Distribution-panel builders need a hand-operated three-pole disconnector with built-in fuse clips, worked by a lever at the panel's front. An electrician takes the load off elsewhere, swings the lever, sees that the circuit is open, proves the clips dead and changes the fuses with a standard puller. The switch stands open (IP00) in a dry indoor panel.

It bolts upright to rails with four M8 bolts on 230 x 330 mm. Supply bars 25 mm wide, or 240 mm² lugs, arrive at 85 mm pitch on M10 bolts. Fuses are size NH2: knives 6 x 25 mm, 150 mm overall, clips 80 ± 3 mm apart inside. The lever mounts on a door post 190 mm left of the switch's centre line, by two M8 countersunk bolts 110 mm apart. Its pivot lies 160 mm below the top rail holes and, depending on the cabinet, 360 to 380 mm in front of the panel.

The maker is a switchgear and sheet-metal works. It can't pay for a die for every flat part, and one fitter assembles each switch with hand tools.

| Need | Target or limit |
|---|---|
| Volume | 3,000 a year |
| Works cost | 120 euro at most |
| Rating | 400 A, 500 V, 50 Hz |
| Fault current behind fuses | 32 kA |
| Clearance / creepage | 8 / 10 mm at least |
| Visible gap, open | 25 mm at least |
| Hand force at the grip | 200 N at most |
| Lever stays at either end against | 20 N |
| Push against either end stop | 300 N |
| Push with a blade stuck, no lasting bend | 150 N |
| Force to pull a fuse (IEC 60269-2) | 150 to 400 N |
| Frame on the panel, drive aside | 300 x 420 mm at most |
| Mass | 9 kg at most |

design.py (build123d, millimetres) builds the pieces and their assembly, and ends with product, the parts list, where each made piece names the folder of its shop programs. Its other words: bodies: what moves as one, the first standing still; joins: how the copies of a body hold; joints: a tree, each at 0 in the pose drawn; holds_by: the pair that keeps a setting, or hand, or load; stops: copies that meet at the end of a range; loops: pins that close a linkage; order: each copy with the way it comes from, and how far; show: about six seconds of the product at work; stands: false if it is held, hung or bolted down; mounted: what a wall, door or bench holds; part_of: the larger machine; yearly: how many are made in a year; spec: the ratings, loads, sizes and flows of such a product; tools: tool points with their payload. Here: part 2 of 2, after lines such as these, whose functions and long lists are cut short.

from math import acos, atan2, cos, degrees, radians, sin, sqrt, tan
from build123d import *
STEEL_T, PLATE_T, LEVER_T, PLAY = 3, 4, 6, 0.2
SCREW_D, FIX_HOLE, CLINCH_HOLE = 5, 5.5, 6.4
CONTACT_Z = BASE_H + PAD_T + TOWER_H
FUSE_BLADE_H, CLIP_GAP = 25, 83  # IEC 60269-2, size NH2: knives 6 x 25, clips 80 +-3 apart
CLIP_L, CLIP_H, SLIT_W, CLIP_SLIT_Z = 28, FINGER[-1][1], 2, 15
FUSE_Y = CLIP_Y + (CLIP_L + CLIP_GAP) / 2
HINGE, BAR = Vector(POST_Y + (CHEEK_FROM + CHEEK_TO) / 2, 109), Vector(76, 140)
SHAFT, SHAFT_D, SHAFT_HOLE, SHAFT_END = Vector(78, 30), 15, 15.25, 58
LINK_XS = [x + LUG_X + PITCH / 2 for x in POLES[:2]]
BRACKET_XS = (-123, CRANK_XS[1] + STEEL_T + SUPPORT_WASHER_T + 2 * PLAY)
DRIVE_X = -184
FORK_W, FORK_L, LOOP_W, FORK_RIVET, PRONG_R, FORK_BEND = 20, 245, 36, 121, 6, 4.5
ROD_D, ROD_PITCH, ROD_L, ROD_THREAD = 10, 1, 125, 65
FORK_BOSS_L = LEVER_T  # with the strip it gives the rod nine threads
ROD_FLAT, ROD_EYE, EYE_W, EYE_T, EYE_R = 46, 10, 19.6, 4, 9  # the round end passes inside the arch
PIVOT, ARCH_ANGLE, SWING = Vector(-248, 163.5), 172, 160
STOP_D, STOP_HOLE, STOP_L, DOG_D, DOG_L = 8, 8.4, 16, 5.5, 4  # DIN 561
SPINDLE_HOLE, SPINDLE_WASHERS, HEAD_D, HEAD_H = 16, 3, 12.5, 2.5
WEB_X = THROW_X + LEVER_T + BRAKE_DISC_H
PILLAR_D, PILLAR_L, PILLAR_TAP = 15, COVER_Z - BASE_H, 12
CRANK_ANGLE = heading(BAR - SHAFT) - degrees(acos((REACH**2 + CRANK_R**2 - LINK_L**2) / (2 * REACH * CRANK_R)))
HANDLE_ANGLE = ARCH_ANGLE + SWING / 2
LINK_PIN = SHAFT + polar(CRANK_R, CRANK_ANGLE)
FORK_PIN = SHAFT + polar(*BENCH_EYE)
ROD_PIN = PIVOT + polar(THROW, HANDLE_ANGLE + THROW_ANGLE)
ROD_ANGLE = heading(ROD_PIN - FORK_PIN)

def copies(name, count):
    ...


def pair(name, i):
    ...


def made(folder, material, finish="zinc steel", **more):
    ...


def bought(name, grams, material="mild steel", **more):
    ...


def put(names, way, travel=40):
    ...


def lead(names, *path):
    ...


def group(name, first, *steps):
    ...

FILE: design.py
def axle(x, at):
    return {"at": [x, at.X, at.Y], "axis": RIGHT}


def toward(angle):
    return [0, cos(radians(angle)), sin(radians(angle))]


LEFT, RIGHT, BEHIND, BELOW, ABOVE = [-1, 0, 0], [1, 0, 0], [0, 1, 0], [0, 0, -1], [0, 0, 1]


def contact_steps(i, name, rings, tail=None, stud=None, out=1):
    """Insulator i with its contact and springs; its terminal points along y to the side `out`."""
    steps = [put(name, ABOVE)] + ([put(tail, [0, out, 0], 70)] if tail else [])
    for n in (2 * i - 1, 2 * i)[::out]:
        steps += [put(f"{part}-{n}", [0, out, 0], 70) for part in ("Contact washer", "Contact nut")]
        steps += [put(f"{part}-{n}", BELOW, 70) for part in ("Pocket washer", "Lock washer", "Contact screw")]
    steps.append({"put": rings, "in_place": "threaded"})  # tilted past the leaves' edges, turned through the eyes, swung into the dimples
    if tail:
        steps.append(put(f"Terminal bolt-{stud}", BELOW))
        steps += [put(f"{part}-{stud}", ABOVE) for part in ("Terminal washer", "Spring washer", "Terminal nut")]
    return group(f"contact {i}", f"Insulator-{i}", *steps)


def ear_steps(insulators):
    """The screws go down beside the contacts, and in over the ears."""
    return [lead([f"{name}-{2 * i - (s < 0)}" for i in insulators], (0, 0, 26), (3 * s, 0, 0), (0, 0, 130))
            for name in ("Ear washer", "Split washer", "Ear screw") for s in (-1, 1)]


def hinge_steps(i, way):
    """Pole i's hinge; its nuts lie toward `way` along x."""
    parts = [(f"{name}-{2 * i - (s < 0)}", s) for s in (-1, 1) for name in ("Disc spring", "Hinge washer")]
    parts = [(f"Hinge bush-{i}", -1), *parts[:2], (f"Hinge bolt-{i}", -1), *parts[2:]]
    return [lead(name, (26 * s * way, 0, 0), (0, 0, 70)) for name, s in parts + [(nut, 1) for nut in pair("Hinge nut", i)]]


S235, S355, COPPER = "mild steel S235", "structural steel S355", "copper ETP"
product = {
    "name": "Three-pole knife disconnector with fuse clips and lever drive",
    "yearly": 3000,
    "pieces": {
        "Base": made("base", "steel DC01"),
        "Pad": made("pad", "pressboard", "grey card"),
        "Insulator": made("insulator", "porcelain", "#d4d4d0 glaze"),
        "Jaw": made("jaw", COPPER, "tin"),
        "Hinge post": made("hinge_post", COPPER, "tin"),
        "Fuse clip": made("fuse_clip", COPPER, "tin"),
        "Top terminal": made("top_terminal", COPPER, "tin"),
        "Bottom terminal": made("bottom_terminal", COPPER, "tin"),
        "Blade": made("blade", COPPER, "tin"),
        "Jaw ring spring": made("jaw_ring", "spring steel", flexible=True),
        "Small ring spring": made("small_ring", "spring steel", flexible=True),
        "Large ring spring": made("large_ring", "spring steel", flexible=True),
        "Lug": made("lug", S235),
        "Crossbar core": made("core", "pultruded GRP", "beige plastic"),
        "Sleeve": made("sleeve", "BMC", "#c8c8c6 plastic"),
        "Cap": made("cap", "BMC", "#c8c8c6 plastic"),
        "Link": made("link", S235),
        "Bracket": made("bracket", S355),
        "Shaft": made("shaft", S355),
        "Crank": made("crank", S355),
        "End lever": made("end_lever", S355),
        "Fork": made("fork", S355, threads=[{"male": False, "d": ROD_D, "pitch": ROD_PITCH,
                                             "from": [FORK_L - STEEL_T / 2, 0, 0], "to": [FORK_L + STEEL_T / 2, 0, 0]}]),
        "Fork boss": made("fork_boss", S355, threads=[{"male": False, "d": ROD_D, "pitch": ROD_PITCH,
                                                       "from": [0, 0, 0], "to": [0, 0, FORK_BOSS_L]}]),
        "Rod": made("rod", S235, threads=[{"male": True, "d": ROD_D, "pitch": ROD_PITCH,
                                           "from": [0, 0, ROD_L - ROD_EYE - ROD_THREAD], "to": [0, 0, ROD_L - ROD_EYE]}]),
        "Arch": made("arch", S235),
        "Web": made("web", S355),
        "Handle crank": made("handle_crank", S355),
        "Crank pin": made("crank_pin", S355),
        "Spindle": made("spindle", S355, set=True),
        "Handle": made("handle", S355),
        "Handle plate": made("handle_plate", S355),
        "Knob": made("knob", "bakelite", "black plastic"),
        "Cover": made("cover", "clear polycarbonate", "#dfe8ec plastic"),
        "Pillar": made("pillar", "polyamide PA6", "black plastic", threads=[
            {"male": False, "d": SCREW_D, "pitch": 0.8, "from": [0, 0, z], "to": [0, 0, z + PILLAR_TAP]} for z in (0, PILLAR_L - PILLAR_TAP)]),
        "Disc spring": bought("disc spring DIN 2093, 20 x 8.2 x 0.7, squeezed to 1 high", 1.4, "spring steel"),
        "Spring washer": bought("spring lock washer M10, DIN 127 B, 10.2 x 18.1 x 2.2", 2.6, "spring steel"),
        "Lock washer": bought("conical lock washer DIN 6796, 5.3 x 11 x 1.2, tightened flat", 0.7, "spring steel"),
        "Spindle spring": bought("disc spring 31.5 x 16.3 x 1.25 to DIN 2093, squeezed to 1.6 high", 5.6, "spring steel"),
        "Split washer": bought("spring lock washer M5, DIN 127 B, 5.1 x 9.2 x 1.2", 0.4, "spring steel"),
        **{f"{use} washer": bought("plain washer 5.3 x 12 x 1", 0.7) for use in ("Ear", "Contact", "Bracket", "Cover")},
        "Pocket washer": bought("soft copper washer 5.3 x 12 x 1", 0.8, "copper", finish="copper"),  # beds on the porcelain
        "Pin washer": bought("thin washer 6.4 x 12 x 1", 0.6),
        "Link washer": bought("small washer ISO7092 M12, 13 x 20 x 2", 2.8),
        "Shaft washer": bought("support washer DIN 988 S, 15 x 21 x 1.5", 2),
        "Spindle washer": bought("support washer DIN 988 S, 16 x 22 x 1.5", 2.1),
        "Hinge bush": bought("steel spacer sleeve for M6, 6.2 x 8 x 11", 1.7),
        "Stop screw": bought("hexagon set screw with dog point DIN 561 M8 x 16, 22H", 9,
                             threads=[{"male": True, "d": STOP_D, "pitch": 1.25, "from": [0, 0, 0], "to": [0, 0, DOG_L - STOP_L]}]),
        "Link pin": bought("clevis pin ISO2341 B 6 x 12, 1.6 mm cross hole", 3.7),
        "Fork pin": bought("clevis pin ISO2341 B 6 x 18, 1.6 mm cross hole", 5),
        "Split pin": bought("opened split pin ISO1234 1.6 x 12", 0.14, flexible=True),
        "Crank split pin": bought("opened split pin ISO1234 2 x 14", 0.3, flexible=True),
        "Shaft split pin": bought("opened split pin ISO1234 2 x 22", 0.4, flexible=True),
        **{name: {"bought": size, "finish": "zinc steel"} for size, names in {
            "ISO7045 M5x25": ["Contact screw", "Ear screw"], "ISO7045 M5x12": ["Bracket screw", "Cover screw"], "CLINCH M5": ["Base nut"],
            "ISO4017 M10x30": ["Terminal bolt"], "ISO4017 M6x25": ["Hinge bolt"],
            "ISO10642 M8x30": ["Arch screw"], "ISO4032 M5": ["Contact nut"], "ISO4032 M8": ["Arch nut"],
            "ISO4035 M6": ["Hinge nut"], "ISO4035 M8": ["Stop nut"], "ISO4032 M10": ["Terminal nut"],
            "ISO4032 M10x1": ["Rod nut"],  # with this fine thread it is sold as ISO 8673
            "ISO7089 M6": ["Hinge washer"], "ISO7089 M8": ["Crank washer", "Stop washer", "Arch washer"], "ISO7089 M10": ["Terminal washer"],
            "RIVET 4x7": ["Lug rivet", "Handle rivet"], "RIVET 4x6": ["Fork rivet"]}.items() for name in names},
    },
    "bodies": {  # pins, loose washers and the crossbar's core and sleeves can turn freely; each goes with a neighbour
        "frame": ["Base-1"],
        "handle": ["Handle-1", "Handle plate-1", "Handle rivet-1", "Stop washer-1", "Stop screw-1", "Stop nut-1", "Knob-1", "Spindle-1",
                   *copies("Spindle washer", SPINDLE_WASHERS), "Spindle spring-1", "Handle crank-1", "Crank pin-1", "Crank washer-1",
                   "Crank split pin-1"],
        "rod": ["Rod-1", "Rod nut-1", "Fork boss-1", "Fork-1", "Fork rivet-1", "Fork pin-1", "Pin washer-3", "Split pin-3"],
        "shaft": ["Shaft-1", "End lever-1", "Shaft split pin-1", *copies("Crank", 2),
                  *copies("Link pin", 2), *copies("Pin washer", 2), *copies("Split pin", 2)],
        "left link": ["Link-1"],
        "right link": ["Link-2"],
        "blades": [*copies("Blade", 3), *copies("Lug", 3), *copies("Lug rivet", 6), "Crossbar core-1", *copies("Sleeve", 4),
                   *copies("Link washer", 4), *copies("Cap", 2)],
    },
    "joins": [
        ["Crank-1", "Shaft-1", "weld"], ["Crank-2", "Shaft-1", "weld"],  # MAG fillets, in a jig with one bar through both pin holes
        ["End lever-1", "Shaft-1", "weld"],  # plug and fillet; the left bracket is then captive
        *[[nut, "Base-1", "press"] for nut in copies("Base nut", 22)],
        ["Fork boss-1", "Fork-1", "weld"],  # then tapped through both
        ["Web-1", "Arch-1", "weld"], ["Knob-1", "Handle-1", "overmould"],
        ["Spindle-1", "Handle crank-1", "weld"], ["Crank pin-1", "Handle crank-1", "weld"],  # plug welds
        ["Spindle-1", "Handle plate-1", "stake"],  # the head keeps the handle on; the square carries the torque
        *[[rivet, f"{piece}-{i}", "stake"] for i in (1, 2, 3) for rivet in pair("Lug rivet", i) for piece in ("Lug", "Blade")],
        ["Cap-1", "Crossbar core-1", "glue"], ["Cap-2", "Crossbar core-1", "glue"],  # epoxy
    ],
    "joints": [
        {"name": "handle", "type": "hinge", "on": "frame", "moves": "handle", **axle(WEB_X + PLATE_T / 2, PIVOT),
         "range": [-SWING, 0], "holds_by": ["Spindle spring-1", "Web-1"]},  # about 30 N at the knob, besides the sprung hinges
        {"name": "rod", "type": "hinge", "on": "handle", "moves": "rod", **axle(DRIVE_X, ROD_PIN)},
        {"name": "shaft", "type": "hinge", "on": "frame", "moves": "shaft", **axle(BRACKET_XS[0], SHAFT)},
        {"name": "left link", "type": "hinge", "on": "shaft", "moves": "left link", **axle(LINK_XS[0], LINK_PIN)},
        {"name": "right link", "type": "hinge", "on": "shaft", "moves": "right link", **axle(LINK_XS[1], LINK_PIN)},
        {"name": "blades", "type": "hinge", "on": "frame", "moves": "blades", **axle(0, HINGE)},
    ],
    "loops": [
        {"between": ["rod", "shaft"], **axle(DRIVE_X, FORK_PIN)},
        {"between": ["left link", "blades"], **axle(LINK_XS[0], BAR)},
        {"between": ["right link", "blades"], **axle(LINK_XS[1], BAR)},
    ],
    "stops": [{"joint": "handle", "at": at, "between": ["Stop screw-1", "Web-1"]} for at in (0, -SWING)],
    "order": [
        {"put": ["Base-1"]}, put(copies("Base nut", 22), BELOW),
        *[contact_steps(i, f"Jaw-{i}", pair("Jaw ring spring", i), f"Top terminal-{i}", i) for i in (1, 2, 3)],
        *[contact_steps(i + 3, f"Hinge post-{i}", pair("Large ring spring", i)) for i in (1, 2, 3)],
        *[contact_steps(i + 6, f"Fuse clip-{i}", pair("Small ring spring", i), f"Bottom terminal-{i}", i + 3, -1) for i in (1, 2, 3)],
        group("shaft weldment", "Shaft-1", put("Crank-1", RIGHT, 120), put("Crank-2", RIGHT),
              put("Bracket-1", LEFT, 100), put("End lever-1", LEFT)),
        group("shaft", "@shaft weldment", put("Shaft washer-1", RIGHT), put("Bracket-2", RIGHT), put("Shaft washer-2", RIGHT),
              put("Shaft split pin-1", [0, -1, 0], 60)),
        put("@shaft", ABOVE), put(copies("Bracket washer", 4), ABOVE, 90), put(copies("Split washer", 22)[18:], ABOVE, 90),
        put(copies("Bracket screw", 4), ABOVE, 100), put(copies("Pad", 9)[3:], ABOVE, 90),
        *[put(f"@contact {i}", ABOVE, 130) for i in range(4, 10)],
        *ear_steps(range(4, 10)),
        *[group(f"blade {i}", f"Blade-{i}", put(f"Lug-{i}", LEFT), put(pair("Lug rivet", i), RIGHT)) for i in (1, 2, 3)],
        group("crossbar", "Crossbar core-1", put("Cap-1", LEFT), put("@blade 1", RIGHT, 220),
              *[put(name, RIGHT, 220) for i in (1, 2) for name in (f"Sleeve-{2 * i - 1}", f"Link washer-{2 * i - 1}", f"Link-{i}",
                                                                   f"Link washer-{2 * i}", f"Sleeve-{2 * i}", f"@blade {i + 1}")],
              put("Cap-2", RIGHT)),
        put("@crossbar", ABOVE, 130),
        *hinge_steps(1, 1), *hinge_steps(2, 1), *hinge_steps(3, -1),
        lead(copies("Link pin", 2), (-15, 0, 0), (0, 90, 0)), lead(copies("Pin washer", 2), (10, 0, 0), (0, 90, 0)),
        put(copies("Split pin", 2), toward(CRANK_ANGLE + 90), 150),
        put(copies("Pad", 3), BEHIND, 90),
        *[put(f"@contact {i}", BEHIND, 100) for i in (1, 2, 3)],  # each jaw is lined up by its blade
        *ear_steps((1, 2, 3)),
        put(copies("Pillar", 2), ABOVE, 130), put(copies("Cover washer", 4)[2:], BELOW), put(copies("Cover screw", 4)[2:], BELOW),
        put("Cover-1", ABOVE, 90), put(copies("Cover washer", 4)[:2], ABOVE), put(copies("Cover screw", 4)[:2], ABOVE),
        group("rod and nut", "Rod-1", put("Rod nut-1", toward(ROD_ANGLE + 180), 60)),
        group("fork", "Fork-1", put("Fork boss-1", toward(ROD_ANGLE)), put("Fork rivet-1", RIGHT), put("@rod and nut", toward(ROD_ANGLE), 60)),
        put("@fork", toward(ROD_ANGLE), 300), lead("Fork pin-1", (25, 0, 0), (0, 0, 100)), put("Pin washer-3", LEFT),
        put("Split pin-3", toward(ROD_ANGLE - 90), 120),
        group("arch", "Arch-1", put("Web-1", RIGHT)),
        group("spindle", "Handle crank-1", put("Spindle-1", RIGHT), put("Crank pin-1", LEFT)),
        group("sprung spindle", "@spindle", put("Spindle spring-1", RIGHT)),  # greased
        group("grip", "Handle-1", put("Knob-1", toward(HANDLE_ANGLE))),
        group("lever", "@grip", put("Handle plate-1", RIGHT), put("Handle rivet-1", RIGHT), put("Stop washer-1", RIGHT),
              put("Stop screw-1", RIGHT), put("Stop nut-1", LEFT)),
        group("handle", "@arch", put("@sprung spindle", LEFT, 60),
              *[put(name, RIGHT) for name in copies("Spindle washer", SPINDLE_WASHERS)], put("@lever", RIGHT),
              put(copies("Arch screw", 2), toward(ARCH_ANGLE), 90), put(copies("Arch washer", 2), toward(ARCH_ANGLE + 180)),
              put(copies("Arch nut", 2), toward(ARCH_ANGLE + 180))),
        lead("@handle", (45, 0, 0), (0, -60, 0)), put("Crank washer-1", LEFT),
        lead("Crank split pin-1", (0, -20, 0), (-40, 0, 0)),
    ],
    "show": [{"move": {"handle": -SWING}, "seconds": 2.5}, {"move": {"handle": -SWING}, "seconds": 1}, {"move": {"handle": 0}, "seconds": 2.5}],
    "stands": False,
    "mounted": ["Base-1", "Arch-1"],
    "part_of": "distribution panel",
    "spec": {
        "volts": 500, "amps": 400, "hz": 50, "ka": 32, "watts_lost": 75, "ip": 0,  # 32 kA behind its fuses, which cut it off; the loss is without them
        "mates": [["Fuse clip-2", "NH2 base", [0, FUSE_Y, CONTACT_Z + CLIP_H - FUSE_BLADE_H], BEHIND],
                  ["Terminal bolt-2", "stud M10"], ["Terminal bolt-5", "stud M10"]],
        "work": [{"drive": "handle", "by": "hand", "out": "blades", "travel": 45, "newtons": 35000}],
        "loads": [{"joint": "handle", "newtons": 300}],
        "swap": {"pull": ABOVE, "grip": "Base-1", "release": "the cover's two upper screws, six terminal nuts, the fork pin and four M8 bolts", "live": False, "tools": True},
    },
}
